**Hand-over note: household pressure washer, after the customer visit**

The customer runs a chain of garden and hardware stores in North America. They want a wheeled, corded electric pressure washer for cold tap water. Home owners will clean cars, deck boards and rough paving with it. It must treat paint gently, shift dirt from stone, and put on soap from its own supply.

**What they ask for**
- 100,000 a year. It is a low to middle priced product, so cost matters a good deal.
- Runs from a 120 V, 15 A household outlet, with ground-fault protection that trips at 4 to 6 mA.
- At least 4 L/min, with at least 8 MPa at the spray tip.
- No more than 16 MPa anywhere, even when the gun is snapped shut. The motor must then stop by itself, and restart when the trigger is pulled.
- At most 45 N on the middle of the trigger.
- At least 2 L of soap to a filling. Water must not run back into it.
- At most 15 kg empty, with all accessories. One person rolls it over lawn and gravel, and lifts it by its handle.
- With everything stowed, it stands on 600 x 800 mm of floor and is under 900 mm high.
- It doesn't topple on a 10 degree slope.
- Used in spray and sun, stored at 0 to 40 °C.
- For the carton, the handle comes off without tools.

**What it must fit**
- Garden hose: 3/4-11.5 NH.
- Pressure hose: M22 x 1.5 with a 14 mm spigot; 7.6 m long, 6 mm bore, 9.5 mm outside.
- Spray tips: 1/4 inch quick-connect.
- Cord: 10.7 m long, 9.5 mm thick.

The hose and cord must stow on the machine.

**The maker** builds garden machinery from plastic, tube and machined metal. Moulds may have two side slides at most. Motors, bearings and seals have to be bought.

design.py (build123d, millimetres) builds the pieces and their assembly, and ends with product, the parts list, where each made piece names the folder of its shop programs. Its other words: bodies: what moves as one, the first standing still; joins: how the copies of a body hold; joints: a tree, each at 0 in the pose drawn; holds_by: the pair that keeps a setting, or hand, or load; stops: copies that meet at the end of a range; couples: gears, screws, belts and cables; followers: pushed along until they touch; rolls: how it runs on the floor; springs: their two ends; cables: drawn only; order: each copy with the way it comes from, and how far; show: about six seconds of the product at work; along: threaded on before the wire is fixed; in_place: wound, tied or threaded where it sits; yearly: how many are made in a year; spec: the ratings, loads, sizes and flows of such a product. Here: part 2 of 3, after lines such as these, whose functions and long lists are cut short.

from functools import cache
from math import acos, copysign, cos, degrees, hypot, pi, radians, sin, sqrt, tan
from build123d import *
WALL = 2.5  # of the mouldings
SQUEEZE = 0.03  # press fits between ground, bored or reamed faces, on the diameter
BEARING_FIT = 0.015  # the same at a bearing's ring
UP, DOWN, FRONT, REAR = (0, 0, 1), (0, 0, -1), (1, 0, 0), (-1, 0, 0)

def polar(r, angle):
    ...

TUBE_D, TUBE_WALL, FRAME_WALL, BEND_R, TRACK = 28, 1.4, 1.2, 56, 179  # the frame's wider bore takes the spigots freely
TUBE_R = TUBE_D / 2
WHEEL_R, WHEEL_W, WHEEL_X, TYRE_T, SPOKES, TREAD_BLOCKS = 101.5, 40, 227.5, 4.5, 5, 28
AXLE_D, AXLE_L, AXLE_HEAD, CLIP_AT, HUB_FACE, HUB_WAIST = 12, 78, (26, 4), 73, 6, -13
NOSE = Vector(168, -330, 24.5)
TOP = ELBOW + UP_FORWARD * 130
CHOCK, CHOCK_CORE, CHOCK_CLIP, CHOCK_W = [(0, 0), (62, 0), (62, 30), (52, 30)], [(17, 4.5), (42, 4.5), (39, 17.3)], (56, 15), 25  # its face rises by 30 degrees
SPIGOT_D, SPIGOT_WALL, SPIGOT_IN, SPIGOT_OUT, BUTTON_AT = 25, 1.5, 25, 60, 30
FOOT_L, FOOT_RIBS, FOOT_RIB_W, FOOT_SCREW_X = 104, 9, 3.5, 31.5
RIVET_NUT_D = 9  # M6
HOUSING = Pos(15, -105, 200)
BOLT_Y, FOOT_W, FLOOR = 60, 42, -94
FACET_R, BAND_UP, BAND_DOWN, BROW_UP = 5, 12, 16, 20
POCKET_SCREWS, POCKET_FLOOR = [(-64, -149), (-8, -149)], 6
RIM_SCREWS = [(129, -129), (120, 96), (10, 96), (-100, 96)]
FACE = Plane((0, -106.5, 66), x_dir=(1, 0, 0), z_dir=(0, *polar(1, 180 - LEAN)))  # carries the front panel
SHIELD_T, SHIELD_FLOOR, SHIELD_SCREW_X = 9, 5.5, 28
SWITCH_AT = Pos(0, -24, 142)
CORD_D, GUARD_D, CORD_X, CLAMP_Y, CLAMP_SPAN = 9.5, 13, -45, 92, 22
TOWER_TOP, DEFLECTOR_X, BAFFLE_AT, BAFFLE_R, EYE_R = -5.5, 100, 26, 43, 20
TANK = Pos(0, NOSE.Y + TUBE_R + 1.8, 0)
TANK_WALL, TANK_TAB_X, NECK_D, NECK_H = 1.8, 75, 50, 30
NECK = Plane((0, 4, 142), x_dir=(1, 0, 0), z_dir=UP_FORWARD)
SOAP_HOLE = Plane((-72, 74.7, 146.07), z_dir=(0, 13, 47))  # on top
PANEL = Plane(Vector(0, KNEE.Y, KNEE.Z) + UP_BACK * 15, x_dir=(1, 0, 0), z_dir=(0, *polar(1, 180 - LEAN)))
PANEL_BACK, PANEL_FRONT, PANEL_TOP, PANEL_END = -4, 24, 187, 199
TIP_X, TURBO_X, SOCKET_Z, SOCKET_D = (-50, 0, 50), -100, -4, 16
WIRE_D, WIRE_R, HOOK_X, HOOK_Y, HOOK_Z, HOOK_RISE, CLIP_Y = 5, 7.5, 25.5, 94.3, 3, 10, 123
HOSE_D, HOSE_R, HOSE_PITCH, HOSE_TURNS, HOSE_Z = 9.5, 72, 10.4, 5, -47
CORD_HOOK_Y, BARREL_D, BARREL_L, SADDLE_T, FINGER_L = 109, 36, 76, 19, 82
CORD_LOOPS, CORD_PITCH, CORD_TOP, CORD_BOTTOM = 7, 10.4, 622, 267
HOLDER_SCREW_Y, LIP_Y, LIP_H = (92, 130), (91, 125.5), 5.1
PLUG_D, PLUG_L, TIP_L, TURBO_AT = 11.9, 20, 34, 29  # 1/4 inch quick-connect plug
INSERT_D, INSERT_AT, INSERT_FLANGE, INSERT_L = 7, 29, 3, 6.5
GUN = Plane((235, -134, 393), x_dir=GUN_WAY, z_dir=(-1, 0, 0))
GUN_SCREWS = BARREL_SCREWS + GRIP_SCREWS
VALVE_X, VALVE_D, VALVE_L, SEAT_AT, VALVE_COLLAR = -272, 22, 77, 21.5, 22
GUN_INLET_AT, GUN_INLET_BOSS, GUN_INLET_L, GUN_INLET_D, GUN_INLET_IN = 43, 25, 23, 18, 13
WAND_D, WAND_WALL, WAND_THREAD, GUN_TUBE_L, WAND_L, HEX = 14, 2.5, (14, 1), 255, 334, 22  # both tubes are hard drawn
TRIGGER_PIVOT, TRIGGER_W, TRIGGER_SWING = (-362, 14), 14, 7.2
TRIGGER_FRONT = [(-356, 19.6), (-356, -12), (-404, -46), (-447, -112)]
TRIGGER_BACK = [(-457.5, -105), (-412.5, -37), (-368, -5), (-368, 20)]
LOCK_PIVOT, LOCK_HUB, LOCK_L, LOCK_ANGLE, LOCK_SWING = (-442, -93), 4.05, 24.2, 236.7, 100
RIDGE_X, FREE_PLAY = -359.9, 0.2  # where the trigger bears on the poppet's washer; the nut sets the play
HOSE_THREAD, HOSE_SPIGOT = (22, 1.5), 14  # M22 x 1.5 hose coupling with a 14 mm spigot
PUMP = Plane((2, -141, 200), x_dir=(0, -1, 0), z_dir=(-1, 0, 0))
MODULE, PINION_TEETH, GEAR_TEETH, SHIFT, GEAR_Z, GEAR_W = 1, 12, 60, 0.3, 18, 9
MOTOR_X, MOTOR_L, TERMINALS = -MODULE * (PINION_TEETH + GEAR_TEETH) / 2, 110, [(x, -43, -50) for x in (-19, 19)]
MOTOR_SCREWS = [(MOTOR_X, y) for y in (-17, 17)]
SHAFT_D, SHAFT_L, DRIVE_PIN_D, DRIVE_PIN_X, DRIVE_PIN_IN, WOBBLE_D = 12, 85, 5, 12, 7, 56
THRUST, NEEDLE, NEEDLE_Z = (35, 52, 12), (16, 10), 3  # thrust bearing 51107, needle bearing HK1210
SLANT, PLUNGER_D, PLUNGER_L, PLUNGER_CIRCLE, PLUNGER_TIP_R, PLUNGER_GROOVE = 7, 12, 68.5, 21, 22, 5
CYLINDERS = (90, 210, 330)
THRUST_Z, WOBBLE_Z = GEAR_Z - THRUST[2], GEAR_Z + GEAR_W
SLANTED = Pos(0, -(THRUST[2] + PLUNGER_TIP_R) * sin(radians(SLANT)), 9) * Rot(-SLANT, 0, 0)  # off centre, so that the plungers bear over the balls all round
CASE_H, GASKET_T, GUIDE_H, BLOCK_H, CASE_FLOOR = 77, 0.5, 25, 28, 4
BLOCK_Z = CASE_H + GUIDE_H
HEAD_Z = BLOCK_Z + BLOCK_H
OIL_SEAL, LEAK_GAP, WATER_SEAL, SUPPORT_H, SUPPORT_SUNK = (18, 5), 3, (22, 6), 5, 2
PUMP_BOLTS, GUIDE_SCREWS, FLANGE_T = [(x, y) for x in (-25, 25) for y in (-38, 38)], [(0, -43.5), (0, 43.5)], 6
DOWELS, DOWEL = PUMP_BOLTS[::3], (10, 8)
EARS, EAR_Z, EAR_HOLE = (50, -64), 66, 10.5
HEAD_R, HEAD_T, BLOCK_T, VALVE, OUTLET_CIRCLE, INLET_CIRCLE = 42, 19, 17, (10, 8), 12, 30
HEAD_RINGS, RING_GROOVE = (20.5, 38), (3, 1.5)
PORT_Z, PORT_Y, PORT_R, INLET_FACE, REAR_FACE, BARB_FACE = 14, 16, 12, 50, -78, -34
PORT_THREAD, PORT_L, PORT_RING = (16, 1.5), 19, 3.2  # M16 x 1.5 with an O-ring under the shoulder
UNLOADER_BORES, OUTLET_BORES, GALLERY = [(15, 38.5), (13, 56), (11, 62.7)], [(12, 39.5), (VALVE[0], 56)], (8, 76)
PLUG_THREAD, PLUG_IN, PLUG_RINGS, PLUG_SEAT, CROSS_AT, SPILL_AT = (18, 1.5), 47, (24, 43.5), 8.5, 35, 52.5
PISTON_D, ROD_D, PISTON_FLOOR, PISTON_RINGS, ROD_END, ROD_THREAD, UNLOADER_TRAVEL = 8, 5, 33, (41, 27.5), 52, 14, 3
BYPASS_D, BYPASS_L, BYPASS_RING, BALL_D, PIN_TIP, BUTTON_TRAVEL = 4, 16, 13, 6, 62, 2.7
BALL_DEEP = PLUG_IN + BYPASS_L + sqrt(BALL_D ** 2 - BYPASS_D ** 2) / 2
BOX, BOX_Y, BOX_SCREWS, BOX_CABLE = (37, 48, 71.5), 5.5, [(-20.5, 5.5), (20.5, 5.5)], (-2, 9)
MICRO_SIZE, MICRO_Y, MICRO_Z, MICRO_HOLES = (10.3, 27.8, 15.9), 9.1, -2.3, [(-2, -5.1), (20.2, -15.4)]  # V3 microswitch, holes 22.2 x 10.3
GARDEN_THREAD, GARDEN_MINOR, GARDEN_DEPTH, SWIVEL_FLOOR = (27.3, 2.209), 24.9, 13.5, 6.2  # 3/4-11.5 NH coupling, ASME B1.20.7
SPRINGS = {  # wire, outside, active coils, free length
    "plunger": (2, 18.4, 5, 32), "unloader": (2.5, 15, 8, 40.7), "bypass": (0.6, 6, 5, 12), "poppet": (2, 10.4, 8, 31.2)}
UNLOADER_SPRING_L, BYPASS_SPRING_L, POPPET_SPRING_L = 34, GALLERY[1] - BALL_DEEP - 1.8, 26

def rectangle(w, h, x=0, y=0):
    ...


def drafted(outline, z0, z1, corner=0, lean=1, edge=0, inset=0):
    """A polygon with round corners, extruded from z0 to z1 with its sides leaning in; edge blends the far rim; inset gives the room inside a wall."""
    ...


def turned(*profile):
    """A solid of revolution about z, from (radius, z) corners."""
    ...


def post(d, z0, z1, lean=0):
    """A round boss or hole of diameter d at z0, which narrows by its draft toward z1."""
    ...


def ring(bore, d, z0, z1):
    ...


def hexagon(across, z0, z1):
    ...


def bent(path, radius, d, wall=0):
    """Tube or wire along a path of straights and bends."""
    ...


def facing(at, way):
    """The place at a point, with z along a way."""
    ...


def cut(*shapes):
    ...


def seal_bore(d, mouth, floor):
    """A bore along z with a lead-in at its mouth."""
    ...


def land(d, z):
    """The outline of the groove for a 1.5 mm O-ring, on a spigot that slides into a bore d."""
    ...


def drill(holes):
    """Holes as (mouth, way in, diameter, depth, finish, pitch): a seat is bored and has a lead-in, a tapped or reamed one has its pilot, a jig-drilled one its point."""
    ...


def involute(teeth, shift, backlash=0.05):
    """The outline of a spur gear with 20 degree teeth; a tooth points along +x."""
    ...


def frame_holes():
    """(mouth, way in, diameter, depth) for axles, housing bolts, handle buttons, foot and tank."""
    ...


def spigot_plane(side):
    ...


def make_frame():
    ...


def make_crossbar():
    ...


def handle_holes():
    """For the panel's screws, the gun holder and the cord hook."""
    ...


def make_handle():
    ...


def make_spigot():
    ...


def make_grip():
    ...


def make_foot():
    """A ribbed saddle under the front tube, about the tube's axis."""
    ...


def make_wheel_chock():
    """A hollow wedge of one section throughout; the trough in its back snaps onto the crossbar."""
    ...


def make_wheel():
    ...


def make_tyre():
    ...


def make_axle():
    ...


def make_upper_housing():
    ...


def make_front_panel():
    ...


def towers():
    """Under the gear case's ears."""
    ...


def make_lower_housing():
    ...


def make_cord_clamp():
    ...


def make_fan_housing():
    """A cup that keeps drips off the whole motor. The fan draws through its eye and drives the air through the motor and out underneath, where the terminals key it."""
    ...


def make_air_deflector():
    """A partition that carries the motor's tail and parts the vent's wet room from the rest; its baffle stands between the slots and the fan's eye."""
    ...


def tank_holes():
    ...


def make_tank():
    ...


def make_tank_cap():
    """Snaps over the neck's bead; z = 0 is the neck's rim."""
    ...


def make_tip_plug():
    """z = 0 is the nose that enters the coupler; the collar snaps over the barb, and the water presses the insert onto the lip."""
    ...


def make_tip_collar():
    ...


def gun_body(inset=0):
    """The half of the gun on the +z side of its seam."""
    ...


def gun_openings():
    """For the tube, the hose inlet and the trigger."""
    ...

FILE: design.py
def gun_shell(heads):
    """heads: the half that takes the screws' heads; the other takes their threads."""
    thrust = VALVE_X - VALVE_COLLAR - 1.2  # the rib that takes the trigger's pull from the valve's collar
    ribs = [(-150, WAND_D), (-215, WAND_D), (VALVE_X + 1.2, WAND_D), (thrust, VALVE_D + 0.3), (VALVE_X - VALVE_L + 6, VALVE_D + 0.3)]
    with BuildPart() as inside:
        with Locations((thrust - 5, -7), (thrust - 5, 0), (thrust - 5, 7)):
            add(drafted(rectangle(10, 1.6), 23, 10.5, lean=0.5))
        cut(Rot(0, 90, 0) * post(VALVE_D + 0.4, thrust - 11, thrust + 1))
        for x, d in ribs:
            add(drafted(rectangle(1.6, 60, x, 0), 23, 0, lean=0.5) - Rot(0, 90, 0) * post(d + 0.1, x - 3, x + 3))
        with Locations(*GUN_SCREWS):
            add(post(9.6 if heads else 7, 23, 0, lean=1))
        with Locations(TRIGGER_PIVOT):
            add(post(10.5, 23, TRIGGER_W / 2 - 0.5, lean=1))
        cut(Pos(*TRIGGER_PIVOT) * post(4.25, 0, 23, lean=0.5), *[Pos(*at) * post(2.45, 0, 23, lean=0.5) for at in GUN_SCREWS])
        cut(Rot(0, 90, 0) * post(WAND_D + 0.1, VALVE_X, 0))
        add(gun_body(WALL / 2), mode=Mode.INTERSECT)
    with BuildPart() as shell:
        add(gun_body())
        cut(gun_body(WALL))
        add(inside.part)
        cut(*gun_openings())
        cut(drafted([(-372, -3), (-358, 7), (-322, 7), (-304, -3), (-318, -14), (-356, -14)], 23, 19.7, corner=4, lean=15))  # badge field
        cut(*[drafted(rectangle(40, 7, x, -5), 19, 15.1, corner=3, lean=10) for x in (-128, -177, -226)])
        cut(*[Pos(x, y) * Rot(0, 0, -36) * drafted(rectangle(18, 4), 18, 16, corner=1.5, lean=15) for x, y in ((-470, -54), (-482, -71), (-494, -88))])  # grip grooves
        if heads:
            with Locations(*GUN_SCREWS):
                cut(post(3.2, -1, 4), post(6.5, 23, 3, lean=1))
    return shell.part


def make_gun_shell_left():
    return gun_shell(True)


def make_gun_shell_right():
    return gun_shell(False).mirror(Plane.XY)


def trigger_body(inset=0):
    """A channel that opens toward the grip."""
    back = [(x - 8, y) for x, y in TRIGGER_BACK] if inset else TRIGGER_BACK
    front = [(x - inset * 1.4, y) for x, y in TRIGGER_FRONT]
    if inset:
        front, back = [(front[0][0], 24), *front[1:], (-457, -122)], [(-472, -114), *back[:-1], (back[-1][0], 24)]
    with BuildPart() as body:
        with BuildSketch() as sketch:
            Polygon(*front, *back, align=None)
            fillet([v for v in sketch.vertices() if -50 < v.Y < 0], 16)
        extrude(amount=TRIGGER_W, both=True)
        add(Rot(0, 90, 0) * drafted(rectangle(TRIGGER_W + 0.6 - 2 * inset, 400), -480, -350, lean=0.55), mode=Mode.INTERSECT)
    return body.part


def trigger_pins():
    return [Pos(*TRIGGER_PIVOT) * post(4.2, -9, 40), Pos(*LOCK_PIVOT) * post(2.95, -9, 40)]


def make_trigger():
    with BuildPart() as trigger:
        add(trigger_body())
        cut(trigger_body(2.2))
        add(Pos(RIDGE_X + 6, 0) * post(12, -5, 5) & drafted(rectangle(4, 12, RIDGE_X), -5, 5, lean=0))  # a round ridge, so that the stem isn't bent
        cut(*trigger_pins(), Pos(0, 0.3) * Rot(0, 90, 0) * post(3.8, -362, -350, lean=0.6))
    return trigger.part


def make_trigger_lock():  # folds out of the trigger, past centre until its heel stops it, and props the trigger against the grip
    with BuildPart() as lock:
        add([drafted([(0, -3), (LOCK_L, -2.5), (LOCK_L, 2.5), (0, 3)], -2, 2, corner=2.4, lean=1), Rot(0, 0, 252) * drafted(rectangle(6.2, 2.6, 3.1), -2, 2, corner=1.2, lean=1)])
        add([post(6.4, -2, z, lean=1) for z in (-4.68, LOCK_HUB)])
        cut(post(3.25, -5, 5, lean=0.6))
    return lock.part



def valve_holes():
    boss = (0, -GUN_INLET_BOSS, GUN_INLET_AT)
    return [((0, 0, 0), UP, WAND_D, 16, "tap", 1), ((0, 0, 17.6), UP, 4, SEAT_AT - 17, "drill"),
            ((0, 0, VALVE_L), DOWN, WAND_D, 18.4, "tap", 1), ((0, 0, VALVE_L - 20), DOWN, 11, VALVE_L - 20 - SEAT_AT, "seat"),
            (boss, (0, 1, 0), WAND_D, GUN_INLET_IN + 1.5, "tap", 1), (boss, (0, 1, 0), 6, GUN_INLET_BOSS, "drill")]


def valve_forging(stock=0):
    """With stock, its three ends are low cones."""
    r = VALVE_D / 2
    with BuildPart() as body:
        add(turned((0, -2 * stock), (r, -stock), (r, VALVE_COLLAR - 5), (r + 3, VALVE_COLLAR - 4), (r + 3, VALVE_COLLAR - 0.3), (r, VALVE_COLLAR), (r, VALVE_L + stock), (0, VALVE_L + 2 * stock)))
        add(Pos(0, 0, GUN_INLET_AT) * Rot(90, 0, 0) * turned((0, 0), (r - 1, 0), (r - 1, GUN_INLET_BOSS + stock), (0, GUN_INLET_BOSS + 2 * stock)))
    return body.part


def make_valve_body():
    with BuildPart() as body:
        add(valve_forging())
        drill(valve_holes())
    return body.part


def hose_thread(z):
    """The outline of an M22 x 1.5 male end whose face is at z, from its relief on."""
    r = HOSE_THREAD[0] / 2
    return [(r - 1.2, z - 16), (r - 1.2, z - 13), (r, z - 13), (r, z - 1.2), (r - 1.2, z)]


def gun_inlet_blank():
    """Screws into the valve's boss up to its shoulder, at z = 0."""
    r, shoulder = WAND_D / 2, GUN_INLET_D / 2
    with BuildPart() as inlet:
        add(turned((0, -GUN_INLET_IN), (r - 0.8, -GUN_INLET_IN), (r, 0.8 - GUN_INLET_IN), (r, -2), (r - 0.7, -2), (r - 0.7, 0), (shoulder, 0), (shoulder, GUN_INLET_L - 16), *hose_thread(GUN_INLET_L), (0, GUN_INLET_L)))
        cut(post(6, -GUN_INLET_IN, GUN_INLET_L), seal_bore(HOSE_SPIGOT, GUN_INLET_L, GUN_INLET_L - 11))
    return inlet.part


def make_gun_inlet():
    return gun_inlet_blank() - hexagon(6, -GUN_INLET_IN, GUN_INLET_L)  # for the key that tightens it


POPPET_L, POPPET_HEAD, STEM_D = 73, 3.4, 2.5


def poppet_profile(thread=STEM_D / 2):
    r = STEM_D / 2
    return [(0, -0.6), (1.4, -0.6), (4.4, 2.4), (4.4, POPPET_HEAD), (r, POPPET_HEAD), (r, POPPET_L - 9), (thread, POPPET_L - 8.7), (thread, POPPET_L), (0, POPPET_L)]


def make_poppet():
    """Its cone touches the seat at z = 0; the spring's 150 N are three times what the working pressure puts on the stem."""
    return turned(*poppet_profile())


GLAND_AT = SEAT_AT + POPPET_HEAD + POPPET_SPRING_L + 0.8


def make_gland():
    seat = VALVE_L - GLAND_AT
    with BuildPart() as gland:
        add(turned((0, 0), (5.45, 0), (5.45, 1), (4.3, 1), (4.3, 3), (5.45, 3), (5.45, 8.6), (6.3, 8.6), (7, 9.3), (7, seat - 2), (6.2, seat - 2), (6.2, seat), (0, seat)))
        add(hexagon(16, seat, seat + 6.7))
        cut(post(4, 12, 40), post(STEM_D + 0.1, 0, 12), post(STEM_D + 2.4, 0, 2))
    return gland.part


def make_gun_tube():
    return ring(WAND_D - 2 * WAND_WALL, WAND_D, 0, GUN_TUBE_L)


def make_gun_spigot():
    """Seals in the wand's nipple; z = 0 is its shoulder."""
    r = HOSE_SPIGOT / 2 - 0.04
    with BuildPart() as spigot:
        add(turned((0, -10), (r - 0.8, -10), (r, -8.5), (r, -7), (r - 1.55, -7), (r - 1.55, -4.35), (r, -4.35), (r, 0), (10.1, 0), (10.1, 5), (9, 5), (9, 27), (0, 27)))
        cut(post(5, -10, 27), post(WAND_D - 1, 9, 27), post(WAND_D, 11, 27))
    return spigot.part


def make_collar_nut():
    with BuildPart() as nut:
        add(ring(18.25, 27, 2, 26))
        cut(post(HOSE_THREAD[0], 2, 19), post(20.5, 2, 23))
    return nut.part


def make_gun_collar():
    with BuildPart() as collar:
        add(turned((13.5, 0), (15.5, 0), (16.5, 1), (19.8, 70), (20.6, 71), (20.8, 78), (19.3, 79), (19.2, 85), (16.9, 85), (16.6, 70), (14.5, 27.5), (13.5, 26)))
        with PolarLocations(0, 8, start_angle=22.5):
            ConvexPolyhedron([(r, side * w, z) for side in (-1, 1) for r, w, z in ((16.7, 2, 6), (24, 4, 6), (18.2, 1.1, 66), (24, 2.7, 66))], mode=Mode.SUBTRACT)
    return collar.part


def make_wand_nipple():
    with BuildPart() as nipple:
        add(turned((0, -22), (9, -22), (10.5, -12), (10.5, 0), (9.8, 0), *hose_thread(18), (0, 18)))
        add(hexagon(HEX, -12, 0))
        cut(post(6, -22, 18), seal_bore(HOSE_SPIGOT, 18, 7), post(WAND_D - 1, -22, -4), post(WAND_D, -22, -6))
    return nipple.part


def make_wand_tube():
    return ring(WAND_D - 2 * WAND_WALL, WAND_D, 0, WAND_L)


# Pump. A hole is (mouth, way in, diameter, depth, how it is finished).

def case_outline(inset):
    """Round the gear, with a lobe for the pinion."""
    with BuildSketch() as sketch:
        Circle(38.5 - inset)
        with Locations((-25, 0)):
            RectangleRounded(54 - 2 * inset, 58 - 2 * inset, 14 - inset)
        fillet(sketch.vertices().filter_by_position(Axis.X, -30, -20), 4 + inset)
    return sketch.sketch


def case_prism(z0, z1, inset=0):
    return [post(77 - 2 * inset, z0, z1, lean=1), drafted(rectangle(54 - 2 * inset, 58 - 2 * inset, -25), z0, z1, corner=14 - inset)]


def lugs(z0, z1, d=17, screws=PUMP_BOLTS):
    """Round the bolts, reaching in to the wall."""
    return [Rot(0, 0, copysign(degrees(acos(x / hypot(x, y))), y)) * drafted(rectangle(d + 9, d, hypot(x, y) - 4.5), z0, z1, corner=d / 2 - 1.5, lean=1.5) for x, y in screws]


def at_cylinders(circle=PLUNGER_CIRCLE):
    return [polar(circle, a) for a in CYLINDERS]


BOSS_TOP, THRUST_RECESS = NEEDLE_Z + NEEDLE[1] + 0.3, THRUST[1] + 0.1


def gear_case_casting(stock=0):
    with BuildPart() as case:
        add([*case_prism(CASE_H, 0), *lugs(CASE_H, CASE_H - 20, 16), *lugs(CASE_H, CASE_H - 16, 11, GUIDE_SCREWS)])
        add([drafted(rectangle(30, 5, x - 6 * x / abs(x)), CASE_H, EAR_Z - 9, lean=0.6) for x in EARS])
        cut(*case_prism(CASE_H, CASE_FLOOR, 4))
        add([post(23.6, CASE_FLOOR - 1, BOSS_TOP, lean=2), ring(34, 51, CASE_FLOOR - 1, THRUST_Z + stock)])
        with PolarLocations(THRUST[1] / 2 + 1.5, 4, start_angle=45):  # they centre the thrust bearing's seat on its milled pad
            add(drafted(rectangle(4, 5), CASE_FLOOR - 1, THRUST_Z + 3, corner=1, lean=2))
    return case.part

def gear_case_holes():
    return [((0, 0, BOSS_TOP), DOWN, NEEDLE[0] - SQUEEZE, BOSS_TOP - NEEDLE_Z, "seat"),
            ((MOTOR_X, 0, 0), UP, 20, CASE_FLOOR + 1, "bore"), *[((*at, CASE_H), DOWN, 8, 23, "tap", 1.25) for at in PUMP_BOLTS],
            *[((*at, 0), UP, 5.5, CASE_FLOOR + 1, "drill") for at in MOTOR_SCREWS], *[((*at, CASE_H), DOWN, DOWEL[0] - SQUEEZE, DOWEL[1] / 2, "bore") for at in DOWELS],
            *[((*at, CASE_H), DOWN, 5, 18, "tap", 0.8) for at in GUIDE_SCREWS], *[((x, 2.6, EAR_Z), (0, -1, 0), EAR_HOLE, 6, "jig") for x in EARS]]


def make_gear_case():
    with BuildPart() as case:
        add(gear_case_casting())
        cut(ring(THRUST[0], THRUST_RECESS, THRUST_Z, GEAR_Z))
        drill(gear_case_holes())
    return case.part


MOTOR_GASKET_HOLES = [(0, 0, 20.5), *[(0, y, 5.5) for _, y in MOTOR_SCREWS]]


def make_motor_gasket():
    """Keeps the oil behind the motor's spigot and screws."""
    with BuildPart() as gasket:
        with BuildSketch():
            RectangleRounded(28, 52, 11)
            for x, y, d in MOTOR_GASKET_HOLES:
                with Locations((x, y)):
                    Circle(d / 2, mode=Mode.SUBTRACT)
        extrude(amount=GASKET_T)
    return gasket.part


def make_gear(stock=0):
    with BuildPart() as gear:
        add(involute(GEAR_TEETH, -SHIFT))
        extrude(amount=GEAR_W)
        add(post(THRUST[0] + BEARING_FIT + stock, -4, 0))
        cut(post(SHAFT_D - SQUEEZE - stock, -4, GEAR_W), Pos(DRIVE_PIN_X, 0) * post(DRIVE_PIN_D + 0.15, -4, GEAR_W))
    return gear.part


def wobble_forging(stock=0):
    with BuildPart() as plate:
        add([post(WOBBLE_D, 0, z, lean=5) for z in (20, -stock) if z])
        split(bisect_by=Plane(SLANTED).offset(stock), keep=Keep.BOTTOM)
        add(SLANTED * post(THRUST[0] + BEARING_FIT + 3 * stock, -1, 3, lean=12 * stock))
    return plate.part


WOBBLE_HOLES = [((0, 0, 0), UP, SHAFT_D - SQUEEZE, 14, "ream"), ((DRIVE_PIN_X, 0, 0), UP, DRIVE_PIN_D - SQUEEZE, DRIVE_PIN_IN, "ream"),
                *[((*polar(19, a), 0), UP, 12, 7, "drill") for a in (225, 270, 315)]]  # the last three lighten its thick side


def make_wobble_plate():
    with BuildPart() as plate:
        add(wobble_forging())
        drill(WOBBLE_HOLES)
    return plate.part

def plunger_z(angle):
    """Of the tip of the plunger at this angle, as it stands on the wobble bearing."""
    face = Plane(Pos(0, 0, WOBBLE_Z) * SLANTED * Pos(0, 0, THRUST[2]))
    return face.origin.Z + (PLUNGER_TIP_R - face.z_dir.Y * (polar(PLUNGER_CIRCLE, angle)[1] - face.origin.Y)) / face.z_dir.Z - PLUNGER_TIP_R


def make_plunger():
    r = (PLUNGER_D - 0.03) / 2
    crown = PLUNGER_TIP_R - sqrt(PLUNGER_TIP_R ** 2 - r ** 2)
    with BuildPart() as plunger:
        with BuildSketch(Plane.XZ):
            with BuildLine():
                RadiusArc((0, 0), (r, crown), -PLUNGER_TIP_R)
                Polyline((r, crown), (r, PLUNGER_GROOVE), (4.5, PLUNGER_GROOVE), (4.5, PLUNGER_GROOVE + 1.15), (r, PLUNGER_GROOVE + 1.15), (r, PLUNGER_L - 1.5), (5.4, PLUNGER_L), (0, PLUNGER_L), (0, 0))
            make_face()
        revolve()
    return plunger.part


def coil_spring(kind, fitted):  # drawn as the room that its coils take
    wire, outer = SPRINGS[kind][:2]
    return ring(outer - 2 * wire, outer, 0, fitted)


def plunger_spring_length(angle):
    return CASE_H - plunger_z(angle) - PLUNGER_GROOVE - 1.15


def make_plunger_spring(angle=CYLINDERS[1]):
    return coil_spring("plunger", plunger_spring_length(angle))


def make_unloader_spring():
    return coil_spring("unloader", UNLOADER_SPRING_L)


def make_bypass_spring():
    return coil_spring("bypass", BYPASS_SPRING_L)


def make_poppet_spring():
    return coil_spring("poppet", POPPET_SPRING_L)


def case_ring_groove(z0=0):
    """It is cast, and widens from its floor by 3 degrees a side."""
    floor = Plane.XY.offset(RING_GROOVE[1])
    with BuildPart() as groove:
        extrude(floor * (case_outline(0.75) - case_outline(3.25)), z0 - RING_GROOVE[1])
        draft(groove.faces().filter_by(Plane.XY, reverse=True), floor, 3)
    return groove.part


def plunger_guide_casting():
    with BuildPart() as guide:
        add([*case_prism(0, FLANGE_T, -1.5), *lugs(0, FLANGE_T), *lugs(0, FLANGE_T, 11, GUIDE_SCREWS), post(22, FLANGE_T - 1, 16.5, lean=2)])
        with Locations(*at_cylinders()):
            add(post(28.4, FLANGE_T - 1, GUIDE_H, lean=2))
            cut(drafted(rectangle(3.6, 10, 0, -10), GUIDE_H + 1, GUIDE_H - SUPPORT_SUNK - LEAK_GAP + 0.5, lean=3))  # drains the room between water seal and oil seal
        with Locations(*PUMP_BOLTS):
            add(post(16, FLANGE_T - 1, GUIDE_H, lean=2))
        cut(case_ring_groove())
    return guide.part


def plunger_guide_holes():
    floor = GUIDE_H - SUPPORT_SUNK
    return [*[((*at, GUIDE_H), DOWN, WATER_SEAL[0], SUPPORT_SUNK, "bore") for at in at_cylinders()], *[((*at, floor), DOWN, OIL_SEAL[0], LEAK_GAP + OIL_SEAL[1], "seat") for at in at_cylinders()],
            *[((*at, GUIDE_H), DOWN, PLUNGER_D, GUIDE_H + 1, "ream") for at in at_cylinders()], *[((*at, GUIDE_H), DOWN, 9, GUIDE_H + 1, "drill") for at in PUMP_BOLTS],
            ((0, 0, 0), UP, NEEDLE[0] - SQUEEZE, NEEDLE[1] + 3, "seat"), *[((*at, 0), UP, DOWEL[0] + 0.03, DOWEL[1] / 2 + 0.5, "bore") for at in DOWELS],
            *[((*at, 0), UP, 5.5, FLANGE_T + 1, "drill") for at in GUIDE_SCREWS]]


def make_plunger_guide():
    with BuildPart() as guide:
        add(plunger_guide_casting())
        drill(plunger_guide_holes())
    return guide.part


def make_support_ring():
    """Backs the water seal, and centres the cylinder block on the guide."""
    r = WATER_SEAL[0] / 2 - 0.03
    return turned((PLUNGER_D / 2 + 0.075, 0), (r - 0.4, 0), (r, 0.4), (r, SUPPORT_H), (PLUNGER_D / 2 + 0.075, SUPPORT_H))


def cylinder_block_forging():
    with BuildPart() as block:
        add([post(2 * HEAD_R, BLOCK_H, BLOCK_H - BLOCK_T, lean=2), *lugs(BLOCK_H, BLOCK_H - BLOCK_T, 18)])
        with Locations(*at_cylinders()):
            add(post(30, BLOCK_H - BLOCK_T + 1, 0, lean=3))
        with Locations(*PUMP_BOLTS):
            add(post(16.2, BLOCK_H - BLOCK_T + 1, 0, lean=2))
    return block.part


def cylinder_block_holes():
    valves = [*at_cylinders(OUTLET_CIRCLE), *at_cylinders(INLET_CIRCLE)]
    return [*[((*at, BLOCK_H), DOWN, VALVE[0], VALVE[1], "seat") for at in valves], *[((*at, BLOCK_H), DOWN, 7, 13, "drill") for at in valves],
            *[((*at, BLOCK_H), DOWN, 9, BLOCK_H + 1, "drill") for at in PUMP_BOLTS],
            *[((*at, 0), UP, WATER_SEAL[0], SUPPORT_H - SUPPORT_SUNK + WATER_SEAL[1], "seat") for at in at_cylinders()], *[((*at, 0), UP, 14, 18, "drill") for at in at_cylinders()]]


def make_cylinder_block():
    with BuildPart() as block:
        add(cylinder_block_forging())
        drill(cylinder_block_holes())
    return block.part


def port(r, start, end):
    """A round-topped boss that lies on the head, along x."""
    with BuildPart() as boss:
        with BuildSketch(Plane.YZ.offset(-100)):
            with BuildLine():
                Polyline((-r, PORT_Z + 0.4), (-r - 0.4, 0), (r + 0.4, 0), (r, PORT_Z + 0.4))
                ThreePointArc((r, PORT_Z + 0.4), (0, PORT_Z + r), (-r, PORT_Z + 0.4))
            make_face()
        extrude(amount=200)
        add(drafted(rectangle(abs(end - start) + 1.6, 60, (start + end) / 2), 0, 30, lean=1.5), mode=Mode.INTERSECT)
    return boss.part


def pump_head_forging():
    """Thick enough for the 22 kN that the water inside the inner O-ring puts on it."""
    with BuildPart() as head:
        add([post(2 * HEAD_R, 0, HEAD_T, lean=2), *lugs(0, HEAD_T, 18), port(PORT_R, 22, INLET_FACE), *[Pos(0, y) * port(PORT_R, REAR_FACE - 1, 4) for y in (-PORT_Y, PORT_Y)]])
        add([Pos(REAR_FACE + CROSS_AT, 0) * Rot(0, 0, 90) * port(6.5, BARB_FACE - 0.5, PORT_Y), drafted(rectangle(12, 60, -35), 0, HEAD_T, lean=2)])
        cut(turned((27.2, -1), (32.8, -1), (32.2, 5), (27.8, 5)), post(29.4, -1, 3, lean=8))  # suction ring and pressure chamber; their rims keep the valves in
    return head.part


def pump_head_holes():
    """The pressure chamber feeds both galleries. The unloader spills into the suction ring, and feels the venturi's throat through the barb's hole."""
    spot_face = lambda at, way, d: (tuple(Vector(at) - Vector(way) * 2), way, d, 2, "drill")
    socket = lambda at, way: [(at, way, PORT_THREAD[0], PORT_L + 2.5, "tap", PORT_THREAD[1]), (at, way, 17.25, PORT_RING, "seat")]
    inlet, barb = (INLET_FACE, 0, PORT_Z), (REAR_FACE + CROSS_AT, BARB_FACE, PORT_Z)
    holes = [*[((*at, 0), UP, 9, HEAD_T + 1, "drill") for at in PUMP_BOLTS], ((INLET_CIRCLE - 1, 0, 0), UP, 6, PORT_Z, "drill"),
             *[((*at, 0), UP, 4, PORT_Z, "drill") for at in ((-6, -13.5), (-6, 13.5), (REAR_FACE + SPILL_AT, PORT_Y))], spot_face(inlet, REAR, 28), *socket(inlet, REAR),
             spot_face(barb, (0, 1, 0), 15), (barb, (0, 1, 0), 6, 9.5, "tap", 1), (barb, (0, 1, 0), 5, 45, "jig"),
             *socket((REAR_FACE, -PORT_Y, PORT_Z), FRONT), ((REAR_FACE, PORT_Y, PORT_Z), FRONT, PLUG_THREAD[0], 16.5, "tap", PLUG_THREAD[1])]
    for y, start, bores in ((-PORT_Y, 23.9, OUTLET_BORES), (PORT_Y, 18.9, UNLOADER_BORES)):
        for d, deep in (*bores, GALLERY):
            holes.append(((REAR_FACE + start, y, PORT_Z), FRONT, d, deep - start, *(["drill"] if d == GALLERY[0] else ["ream", "seat"] if deep > 60 else ["seat"])))
            start = deep
    return holes


def make_pump_head():
    with BuildPart() as head:
        add(pump_head_forging())
        drill(pump_head_holes())
        split(bisect_by=Plane.YZ.offset(REAR_FACE))
        cut(*[ring(2 * r - RING_GROOVE[0], 2 * r + RING_GROOVE[0], -1, RING_GROOVE[1]) for r in HEAD_RINGS])
    return head.part


# The unloader and the outlet are drawn along z, which points out of the head's rear face

def piston_profile(grooved=True, thread=2, stock=0):
    head, rod, front, (big, small) = PISTON_D / 2 - 0.04 + stock, ROD_D / 2 - 0.03 + stock, UNLOADER_TRAVEL - PLUG_IN, PISTON_RINGS
    grooves = (land(PISTON_D, -big), [(rod, -small - 0.75), (1.7, -small - 0.75), (1.7, 0.75 - small), (rod, 0.75 - small)]) if grooved else ([], [])
    return [(0, -PIN_TIP), (1.25, -PIN_TIP), (1.25, -54.5), (2.2, -53.5), (2.2, front), (head, front), *grooves[0], (head, -PISTON_FLOOR - 4), (3.5, -PISTON_FLOOR - 4), (3.5, -PISTON_FLOOR),
            (rod, -PISTON_FLOOR), *grooves[1], (rod, ROD_END - ROD_THREAD - 0.3), (thread, ROD_END - ROD_THREAD), (thread, ROD_END), (0, ROD_END)]


def make_unloader_piston():
    """When the gun shuts, the throat's pressure rises to the pump's. At 13.4 MPa, set by the nut, the piston pushes the ball off its seat, which unloads the pump,
    and lets go of the microswitch. The water trapped in the hose holds it there until it falls to 6 MPa."""
    with BuildPart() as piston:
        add(turned(*piston_profile()))
        with Locations((0, 0, ROD_END)):  # for the blade that holds it while the nut is set
            Box(6, 0.8, 2.4, mode=Mode.SUBTRACT)
    return piston.part


PLUG_HOLES = [((0, -6.5, -CROSS_AT), (0, 1, 0), 2, 14)]


def make_unloader_plug():
    """The piston's cylinder; it keeps the bypass seat in, clamps the switch box and carries the spring."""
    (outer, _), (inner, _), _ = UNLOADER_BORES
    r, nose, neck = PLUG_THREAD[0] / 2, inner / 2 - 0.04, outer / 2 - 0.04
    with BuildPart() as plug:
        add(turned((0, -PLUG_IN), (nose - 0.4, -PLUG_IN), (nose, 0.6 - PLUG_IN), *land(inner, -PLUG_RINGS[1]), (nose, -29), (neck, -28), *land(outer, -PLUG_RINGS[0]), (neck, -14.5),
                   (r, -13), (r, -1), (r - 1.1, -1), (r - 1.1, 1.2), (r, 1.2), (r, WALL), (0, WALL)))
        add(hexagon(HEX, WALL, PLUG_SEAT + 4))
        cut(seal_bore(PISTON_D, -PLUG_IN, -PISTON_FLOOR), seal_bore(ROD_D, -PISTON_FLOOR, 0), post(ROD_D + 1, -12, PLUG_SEAT), post(SPRINGS["unloader"][1] + 0.5, PLUG_SEAT, 20))
        drill(PLUG_HOLES)
    return plug.part


BYPASS_HOLES = [((0, -5.5, SPILL_AT - PLUG_IN), (0, 1, 0), 4, 12)]


def make_bypass_seat():
    """Drawn the other way round: z runs from the plug to the ball."""
    d = UNLOADER_BORES[2][0]
    with BuildPart() as seat:
        add(turned((0, 0), (d / 2 - 0.04, 0), *land(d, BYPASS_RING), (d / 2 - 0.04, BYPASS_L - 0.6), (d / 2 - 0.4, BYPASS_L), (0, BYPASS_L)))
        cut(post(BYPASS_D, 0, BYPASS_L), post(6.5, 0, 10.5))
        drill(BYPASS_HOLES)
    return seat.part


def port_end():
    """The outline of a fitting's end in the head, with the O-ring's neck; z = 0 is the head's face."""
    r = PORT_THREAD[0] / 2
    return [(0, -PORT_L), (r - 1.1, -PORT_L), (r, 1.1 - PORT_L), (r, -PORT_RING), (r - 1.1, -PORT_RING), (r - 1.1, 0)]


OUTLET_L, INLET_L, VENTURI_L, VENTURI_STEP, VENTURI_RINGS = 92, 25, 27.5, 15.5, (3, 18)
JET_D, THROAT_D = 1.3, 1.8
VENTURI_PORT = PORT_L + VENTURI_L - CROSS_AT
VENTURI_HOLES = [((0, -5, VENTURI_PORT), (0, 1, 0), 1.5, 11)]


def make_outlet():
    """Long enough for the hose's nut to clear the switch box."""
    with BuildPart() as outlet:
        add(turned(*port_end(), (9.8, 0), *hose_thread(OUTLET_L), (0, OUTLET_L)))
        add(hexagon(HEX, 0, OUTLET_L - 16))
        cut(post(9, -PORT_L, OUTLET_L / 2), post(7, 0, OUTLET_L), seal_bore(HOSE_SPIGOT, OUTLET_L, OUTLET_L - 11))
    return outlet.part


def make_venturi():
    """Jet, mixing throat and diffuser: it draws soap while the back pressure is under 0.9 MPa. The outlet keeps it in the head."""
    (wide, _), (narrow, _) = OUTLET_BORES
    r, nose = narrow / 2 - 0.04, wide / 2 - 0.04
    with BuildPart() as venturi:
        add(turned((0, 0), (r - 0.4, 0), (r, 0.6), *land(narrow, VENTURI_RINGS[0]), (r, VENTURI_STEP), (nose, VENTURI_STEP), *land(wide, VENTURI_RINGS[1]), (nose, VENTURI_L), (0, VENTURI_L)))
        cut(post(4.5, 0, 5), seal_bore(JET_D, 5, VENTURI_L), post(THROAT_D, VENTURI_PORT - 1, VENTURI_L), post(3, 20, VENTURI_L))
        drill(VENTURI_HOLES)
    return venturi.part


def inlet_stem_blank():
    with BuildPart() as stem:
        add(turned(*port_end(), (10, 0), (10, INLET_L - 3), (12, INLET_L - 3), (12, INLET_L), (0, INLET_L)))
        cut(post(8, -PORT_L, INLET_L), post(10, INLET_L - 10, INLET_L))
    return stem.part


def make_inlet_stem():
    return inlet_stem_blank() - hexagon(10, INLET_L - 8, INLET_L)  # for the key that tightens it


SWIVEL_L = SWIVEL_FLOOR + GARDEN_DEPTH


def make_inlet_nut():  # its thread is cut after moulding
    with BuildPart() as nut:
        add(post(33, SWIVEL_L, 0, lean=1))
        with PolarLocations(16, 12):
            add(drafted(rectangle(4, 4), SWIVEL_L, 3, corner=1.2, lean=1))
        cut(post(20.5, 0, 4), post(GARDEN_MINOR, 3, SWIVEL_L), post(GARDEN_THREAD[0], SWIVEL_L - 10, SWIVEL_L))
    return nut.part


def box_drain():
    """A notch in the rim, at the lowest point."""
    return drafted(rectangle(4, 8, 0, BOX_Y - BOX[1] / 2), BOX[2], BOX[2] - 1.5, lean=5)


def make_switch_box():
    """Leaves room for a socket spanner round the plug."""
    w, d, h = BOX
    with BuildPart() as box:
        add(drafted(rectangle(w, d, 0, BOX_Y), h, 0, corner=5))
        add(drafted(rectangle(2, 22, -PORT_Z - 1.05), 0, -3, lean=0.6))  # lies on the head's flat side, so that the box can't turn
        with Locations(*BOX_SCREWS):
            add(post(7.6, h, h - 14, lean=1))
            cut(post(2.5, h, h - 12, lean=0.6))
        cut(drafted(rectangle(w - 3.6, d - 3.6, 0, BOX_Y), h, WALL, corner=3.2), post(PLUG_THREAD[0] + 0.5, 0, WALL), box_drain())
    return box.part


FIN_X, FIN_T = MICRO_SIZE[0] / 2 - 0.04, 2.8
LID_HOLES = [((FIN_X, y, z), FRONT, 3.4, FIN_T + 1) for y, z in MICRO_HOLES]


def switch_lid_moulding():
    """The microswitch is screwed to its fin; z = 0 lies on the box."""
    with BuildPart() as lid:
        add(drafted(rectangle(2 * BOX_SCREWS[1][0] + 8, BOX[1], 0, BOX_Y), 0, 2, corner=8))
        add(drafted(rectangle(FIN_T, 31, FIN_X + FIN_T / 2, MICRO_Y), 0, -19.5, lean=0.55))
        with Locations(*BOX_SCREWS):
            Cylinder(1.6, 10, mode=Mode.SUBTRACT)
        cut(Pos(*BOX_CABLE) * post(9.5, 0, 2))
    return lid.part


def make_switch_lid():
    with BuildPart() as lid:
        add(switch_lid_moulding())
        drill(LID_HOLES)
    return lid.part


# Bought parts, drawn simply

def tapping_screw(d, length, point=0.1):
    head = 0.95 * d
    with BuildPart() as screw:
        add(turned((0, -length), (point * d, -length), (d / 2, (1 - 2 * point) * d - length), (d / 2, 0), (head, 0), (head, 0.48 * d), (0.65 * d, 0.8 * d), (0, 0.8 * d)))
        with Locations((0, 0, 0.8 * d)):
            with PolarLocations(0, 2, angular_range=180):
                Box(d, d / 5, d * 0.7, mode=Mode.SUBTRACT)
    return screw.part


def socket_screw(d, length, button=False):
    r, high = {3: (2.75, 3), 5: (4.25, 5), 6: (5.25, 3.3) if button else (5, 6), 8: (6.5, 8)}[d]
    with BuildPart() as screw:
        add(turned((0, -length), (d / 2 - 0.6, -length), (d / 2, 0.6 - length), (d / 2, 0), (r, 0), (r, high * (0.3 if button else 0.9)), (r * (0.5 if button else 0.9), high), (0, high)))
        cut(hexagon(d * (0.62 if button else 0.8), high / 2, high))
    return screw.part


def lock_nut(d, across, high, collar):
    with BuildPart() as nut:
        add([hexagon(across, 0, high), post(across * 0.9, high, collar)])
        cut(post(d, 0, collar))
    return nut.part


def o_ring(bore, cord):
    with BuildPart() as seal:
        Torus((bore + cord) / 2, cord / 2)
    return seal.part


def land_ring(d):
    return o_ring(d - 2.5, 1.5)


def make_case_ring():
    """A round O-ring, as it lies in its groove."""
    line = case_outline(2).wire()
    return sweep(Plane(line @ 0, z_dir=line % 0) * Circle(1), line)


def make_fan_insert(bore, vee):
    """A vee cut into the domed end of its bore leaves the slit that spreads the jet into a fan."""
    r, flange, dome = bore / 2, (INSERT_D + SQUEEZE) / 2, INSERT_L - bore / 2 - 0.6
    with BuildPart() as insert:
        add(turned((r + 1, 0), (flange, 0), (flange, INSERT_FLANGE), (2.9, INSERT_FLANGE), (2.9, INSERT_L), (0, INSERT_L), (0, dome), (r, dome), (r, 3)))
        with Locations((0, 0, dome)):
            Sphere(r, arc_size1=0, align=(Align.CENTER, Align.CENTER, Align.MIN), mode=Mode.SUBTRACT)
        with BuildSketch(Plane.YZ.shift_origin((0, 0, dome + 0.05))):
            Polygon((0, 0), polar(5, 90 - vee / 2), polar(5, 90 + vee / 2), align=None)
        extrude(amount=4, both=True, mode=Mode.SUBTRACT)
    return insert.part


def grommet(bore, hole, d, grip, lip):
    return turned((bore / 2, -lip), (d / 2, -lip), (d / 2, 0), (hole / 2, 0), (hole / 2, grip), (d / 2, grip), (d / 2, grip + lip), (bore / 2, grip + lip))


def eyelet(bore, d, length, flange):
    return turned((bore / 2, -length), (d / 2, -length), (d / 2, 0), (flange / 2, 0), (flange / 2, 0.8), (bore / 2, 0.8))

def make_e_clip():
    with BuildPart() as clip:
        add(ring(9, 18.5, 0, 1.1))
        cut(drafted([(0, -3.9), (12, -4.5), (12, 4.5), (0, 3.9)], 0, 2, lean=0))
    return clip.part


def make_axle_clip():
    return bent([(-13, 0, 0), (18, 0, 0), (18, 9, 0), (9, 6, 0), (0, 7.6, 0), (-7, 5, 0), (-13, 8, 0)], 2.6, 2.4)


def make_spring_button():
    with BuildPart() as button:
        with BuildSketch(Plane.YZ):
            Polygon((10.6, -6), (10.6, 6), (0, 42), (-10.6, 0), (-10.1, 0), (0, 40), (10.1, 6), (10.1, -6), align=None)
        extrude(amount=3, both=True)
        add(Rot(-90, 0, 0) * turned((0, 10.4), (3, 10.4), (3, 15), (1.5, 16.5), (0, 16.5)))
    return button.part


CORD_Y, CORD_X0 = PANEL.from_local_coords((0, CORD_HOOK_Y, 0)).Y, -TRACK - 27
CORD_SPREAD = (BARREL_D + CORD_D) / 2 + 0.8


def make_power_cord():  # 10.7 m long; drawn with fewer loops and a smaller plug
    """Looped over its hook, with the ground-fault plug hanging from the outer loop."""
    corners = [(CORD_SPREAD, CORD_TOP), (-CORD_SPREAD, CORD_TOP), (-CORD_SPREAD, CORD_BOTTOM), (CORD_SPREAD, CORD_BOTTOM)]
    path = [(CORD_X0 - CORD_PITCH * min(max(k + (n > 1) * 0.5, 0), CORD_LOOPS - 1), CORD_Y - y, z) for k in range(CORD_LOOPS) for n, (y, z) in enumerate(corners)][:-2]
    x, y, _ = path[-1]
    with BuildPart() as cord:
        add(bent([(*path[0][:2], CORD_BOTTOM + 40), *path, (x, y, CORD_BOTTOM - 10)], CORD_SPREAD - 0.5, CORD_D))
        with Locations((x, y, CORD_BOTTOM - 8)):
            add([post(15, 0, -8), drafted(rectangle(20, 24), -7, -44, corner=4, lean=2, edge=2)])
            add([drafted(rectangle(1.5, wide, side * 6.35), -43, -61, lean=0) for side, wide in ((-1, 6.35), (1, 7.9))])  # NEMA 1-15 blades, polarised
    return cord.part

def make_pressure_hose():  # 7.6 m long; drawn with fewer turns and without its bore
    """Coiled on its hook, with a sleeve and an M22 nut at each end; about the coil's middle."""
    corners = [(-HOSE_R, HOSE_R), (HOSE_R, HOSE_R), (HOSE_R, -HOSE_R), (-HOSE_R, -HOSE_R)]
    path = [(x, y, -HOSE_PITCH * (k + n / 4)) for k in range(HOSE_TURNS + 1) for n, (x, y) in enumerate(corners)][:-2]
    ends = [(-HOSE_R - 8, -28, path[0][2]), (HOSE_R + 12, -24, path[-1][2])]
    with BuildPart() as hose:
        add(bent([ends[0], *path, ends[1]], HOSE_R - 5, HOSE_D))
        for x, y, z in ends:
            add(facing((x, y + 4, z), (0, -1, 0)) * turned((0, 0), (6.5, 0), (6.5, 48), (9, 48), (9, 58), (16.5, 58), (18, 60), (18, 108), (11, 108), (11, 94), (7, 94), (7, 104), (0, 104)))
    return hose.part


def make_motor():
    with BuildPart() as motor:
        add(turned((5.1, 4), (10, 4), (10, 0), (46.5, 0), (46.5, -4), (27, -4), (27, -16), (45, -24), (45, -79), (41.9, -82.6), (41.9, -MOTOR_L), (5.1, -MOTOR_L), (5.1, -104), (22, -104), (22, -16), (5.1, -16)))
        with GridLocations(0, 34, 1, 2):
            cut(post(5, 0, -11))
        with Locations(*TERMINALS):  # insulated
            Box(8, 12, 10)
        with PolarLocations(32, 8):  # air ways
            cut(post(12, -12, -MOTOR_L))
    return motor.part


def make_motor_rotor():
    fan = -MOTOR_L - 5
    with BuildPart() as rotor:
        with BuildSketch(Plane.XY.offset(GEAR_Z - 0.5)):
            add(involute(PINION_TEETH, SHIFT), rotation=180 / PINION_TEETH)
        extrude(amount=GEAR_W + 2)
        add([post(10, GEAR_Z - 0.5, fan - 8), post(42, -24, -86), post(24, -86, -102), post(70, fan, fan - 2)])
        with PolarLocations(26, 8):  # fan blades
            add(drafted(rectangle(17, 1.5), fan - 1, fan - 10, lean=0))
    return rotor.part


def make_microswitch():
    w, long, high = MICRO_SIZE
    with BuildPart() as switch:
        add(drafted(rectangle(w, long, 0, MICRO_Y), MICRO_Z, MICRO_Z - high, lean=0))
        cut(post(3.1, MICRO_Z - high, MICRO_Z - high + 5.5), *[facing((-w, y, z), FRONT) * post(3.1, 0, 2 * w) for y, z in MICRO_HOLES])
    return switch.part


def make_power_switch():
    with BuildPart() as switch:
        add([drafted(rectangle(26, 34), 0, 2, corner=2, lean=0), drafted(rectangle(22, 30), 0, -20, lean=0)])
        add(drafted(rectangle(12, 31.6), -WALL - 0.05, -10, lean=8))  # latches
        cut(drafted(rectangle(19, 26), 3, -7, lean=0))
        with GridLocations(11, 14, 2, 2):  # sleeved tabs
            add(drafted(rectangle(3.5, 7.5), -19, -30, lean=0))
    return switch.part


def make_rocker():
    with BuildPart() as rocker:
        with BuildSketch(Plane.YZ):
            Polygon((-11, -3), (11, -3), (11.5, 3), (0, 3), (-11, 7), align=None)
        extrude(amount=9.4, both=True)
    return rocker.part


def make_coupler():
    with BuildPart() as coupler:
        add([hexagon(19, 0, 14), post(18, 14, 42), post(20, 40, 42)])
        cut(post(WAND_D, 0, 12), post(6, 0, 42), post(12, 24, 42))
    return coupler.part


def make_coupler_sleeve():
    return turned((9.05, 19), *[(r, 19 + 3.5 * k + z) for k in range(6) for r, z in ((11.3, 0), (12, 1), (12, 2.5))], (11.3, 40), (9.05, 40))


# Where things sit

WHEELS = [facing((side * WHEEL_X, 0, WHEEL_R), (side, 0, 0)) for side in (-1, 1)]
AXLES = [place * Pos(0, 0, HUB_FACE + 0.3) for place in WHEELS]
SPIGOTS = [spigot_plane(side).location for side in (-1, 1)]
CHOCKS = [Plane((x, HOUSING.position.Y, WHEEL_R), x_dir=UP, z_dir=FRONT).location * Pos(-CHOCK_CLIP[0], -CHOCK_CLIP[1]) for x in (-160, -134)]  # between the left tube and the housing
BOLTS = [Pos(side * TRACK, HOUSING.position.Y + y, WHEEL_R) for side in (-1, 1) for y in (-BOLT_Y, BOLT_Y)]
FOOT_SEATS = [facing((x, NOSE.Y, NOSE.Z - TUBE_R - 2.75), DOWN) for x in (-FOOT_SCREW_X, FOOT_SCREW_X)]
NUT_HOLES = [hole for hole in frame_holes() + handle_holes() if hole[2] == RIVET_NUT_D]
HOOK = PANEL * Plane((-TRACK, CORD_HOOK_Y, 0), x_dir=(0, 0, 1), z_dir=(-1, 0, 0)).location
STOWED = [PANEL * Pos(x, PANEL_TOP + 2 - PLUG_L, SOCKET_Z) * Rot(-90, 0, 0) for x in (*TIP_X, TURBO_X)]
HOSE_DROP = 5.04 + sqrt((HOSE_R - 5 - (HOSE_D + WIRE_D) / 2) ** 2 - (HOOK_X - 5) ** 2)
MOTOR_AT, HEAD = PUMP * Pos(MOTOR_X, 0, -GASKET_T), PUMP * Pos(0, 0, HEAD_Z)
PLUNGERS = [PUMP * Pos(*polar(PLUNGER_CIRCLE, a), plunger_z(a)) * Rot(0, 0, a) for a in CYLINDERS]
TRIGGER_AT, LOCK_AT = GUN * Pos(*TRIGGER_PIVOT), GUN * Pos(*LOCK_PIVOT)


def rearward(frame, *at):
    """A place in the gun or on the head, with z along -x."""
    return frame * Plane(at, x_dir=(0, 0, 1), z_dir=(-1, 0, 0)).location


MUZZLE, VALVE_AT = rearward(GUN, 0, 0, 0), rearward(GUN, VALVE_X, 0, 0)
UNLOADER, OUTLET = (rearward(HEAD, REAR_FACE, y, PORT_Z) for y in (PORT_Y, -PORT_Y))
INLET = HEAD * Pos(INLET_FACE, 0, PORT_Z) * Rot(0, 90, 0)
BYPASS, BALL_AT, BYPASS_SPRING_AT = (UNLOADER * Pos(0, 0, -deep) * Rot(0, 180, 0) for deep in (PLUG_IN, BALL_DEEP, GALLERY[1] - BYPASS_SPRING_L))
VENTURI, SPRING_END = OUTLET * Pos(0, 0, -PORT_L - VENTURI_L), PLUG_SEAT + UNLOADER_SPRING_L
WOBBLE_SEAT, OIL_SEAL_Z, SUPPORT_Z = PUMP * Pos(0, 0, WOBBLE_Z) * SLANTED, BLOCK_Z - SUPPORT_SUNK - LEAK_GAP, BLOCK_Z - SUPPORT_SUNK
LID = UNLOADER * Pos(0, 0, BOX[2])
COUPLER = MUZZLE * Pos(0, 0, 4 - WAND_L) * Rot(180, 0, 0)
GUN_INLET = VALVE_AT * Pos(0, -GUN_INLET_BOSS, GUN_INLET_AT) * Rot(90, 0, 0)
BARB = HEAD * facing((REAR_FACE + CROSS_AT, BARB_FACE, PORT_Z), (0, -1, 0))
WASHERS = [*[TANK * facing(at, (0, 1, 0)) for at, *_ in tank_holes()[:2]], HOOK * Pos(0, 0, SADDLE_T + 9), *[PANEL * facing((TRACK, y, -TUBE_R - 4), DOWN) for y in HOLDER_SCREW_Y]]
MOUNTS = [HOUSING * Pos(*at, TOWER_TOP + 3) for at in towers()]

if __name__ == "__main__":
    wheel, tyre, axle, spigot, plug, collar, plunger = make_wheel(), make_tyre(), make_axle(), make_spigot(), make_tip_plug(), make_tip_collar(), make_plunger()
    assembly = Compound(children=[
        make_frame(),  # Frame-1
        Pos(0, HOUSING.position.Y, WHEEL_R) * Rot(0, 90, 0) * make_crossbar(),  # Crossbar-1
        make_handle(),  # Handle-1
        *[place * spigot for place in SPIGOTS],  # Handle spigot
        *[place * Pos(0, 0, -BUTTON_AT) * make_spring_button() for place in SPIGOTS],  # Spring button
        Pos(0, TOP.Y, TOP.Z) * Rot(0, 90, 0) * make_grip(),  # Grip-1
        *[facing(at, way) * ring(6, RIVET_NUT_D + 0.04, 0.75, 12) for at, way, *_ in NUT_HOLES],  # Rivet nut
        Pos(0, NOSE.Y, NOSE.Z) * make_foot(),  # Foot-1
        *[place * eyelet(6.2, 8, 3.5, 12) for place in FOOT_SEATS],  # Foot sleeve
        *[place * Pos(0, 0, 0.8) * socket_screw(6, 16, True) for place in FOOT_SEATS],  # Foot screw
        *[place * wheel for place in WHEELS],  # Wheel
        *[place * tyre for place in WHEELS],  # Tyre
        *[place * axle for place in AXLES],  # Axle
        *[place * Pos(0, 0, TRACK - WHEEL_X + TUBE_R) * ring(13, 24, 0, 2.5) for place in WHEELS],  # Hub washer
        *[place * Pos(0, 0, TRACK - WHEEL_X - TUBE_R - 2.5) * ring(13, 24, 0, 2.5) for place in WHEELS],  # Axle washer
        *[place * Pos(0, 0, -CLIP_AT) * make_axle_clip() for place in AXLES],  # Axle clip
        *[place * make_wheel_chock() for place in CHOCKS],  # Wheel chock
        TANK * make_tank(),  # Tank-1
        TANK * SOAP_HOLE.location * Pos(0, 0, -2) * grommet(5.9, 9.4, 13, 2, 1.5),  # Tank grommet-1
        TANK * NECK.location * Pos(0, 0, NECK_H) * Rot(0, 0, -20) * make_tank_cap(),  # Tank cap-1
        *[place * ring(6.4, 18, 0, 1.6) for place in WASHERS],  # Large washer
        *[place * Pos(0, 0, 1.6) * socket_screw(6, 20, True) for place in WASHERS[:2]],  # Tank screw
        HOUSING * make_lower_housing(),  # Lower housing-1
        *[place * Pos(0, 0, TUBE_R + 3.04) * ring(6.4, 12, 0, 1.6) for place in BOLTS],  # Housing washer
        *[place * Pos(0, 0, TUBE_R + 4.64) * socket_screw(6, 45) for place in BOLTS],  # Housing bolt
        *[place * facing((0, 0, -TUBE_R), DOWN) * lock_nut(6, 10, 5.2, 7) for place in BOLTS],  # Housing nut
        HOUSING * make_upper_housing(),  # Upper housing-1
        *[HOUSING * Pos(*at, BAND_UP) * tapping_screw(4.2, 25) for at in RIM_SCREWS],  # Rim screw
        *[HOUSING * Pos(*at, POCKET_FLOOR) * tapping_screw(4.2, 19) for at in POCKET_SCREWS],  # Pocket screw
        HOUSING * FACE.location * make_front_panel(),  # Front panel-1
        *[HOUSING * FACE.location * Pos(x, 0, SHIELD_FLOOR) * tapping_screw(2.9, 13) for x in (-SHIELD_SCREW_X, SHIELD_SCREW_X)],  # Front panel screw
        HOUSING * SWITCH_AT * make_power_switch(),  # Power switch-1
        HOUSING * SWITCH_AT * make_rocker(),  # Rocker-1
        HOUSING * facing((CORD_X, 102.1, 0), (0, 1, 0)) * (grommet(CORD_D, GUARD_D + 0.4, 16, 2.9, 2) + turned((CORD_D / 2, 4), (7, 4), (5.8, 32), (CORD_D / 2, 32))),  # Cord guard-1
        HOUSING * Pos(CORD_X, CLAMP_Y) * make_cord_clamp(),  # Cord clamp-1
        *[HOUSING * Pos(CORD_X + side * CLAMP_SPAN / 2, CLAMP_Y, 3.5) * tapping_screw(3.5, 16) for side in (-1, 1)],  # Clamp screw
        HOUSING * Plane.YZ.offset(DEFLECTOR_X).location * make_air_deflector(),  # Air deflector-1
        MOTOR_AT * Rot(0, 180, 0) * make_fan_housing(),  # Fan housing-1
        MOTOR_AT * make_motor(),  # Motor-1
        MOTOR_AT * make_motor_rotor(),  # Motor rotor-1
        MOTOR_AT * make_motor_gasket(),  # Motor gasket-1
        *[PUMP * Pos(*at, CASE_FLOOR) * socket_screw(5, 12) for at in MOTOR_SCREWS],  # Motor screw
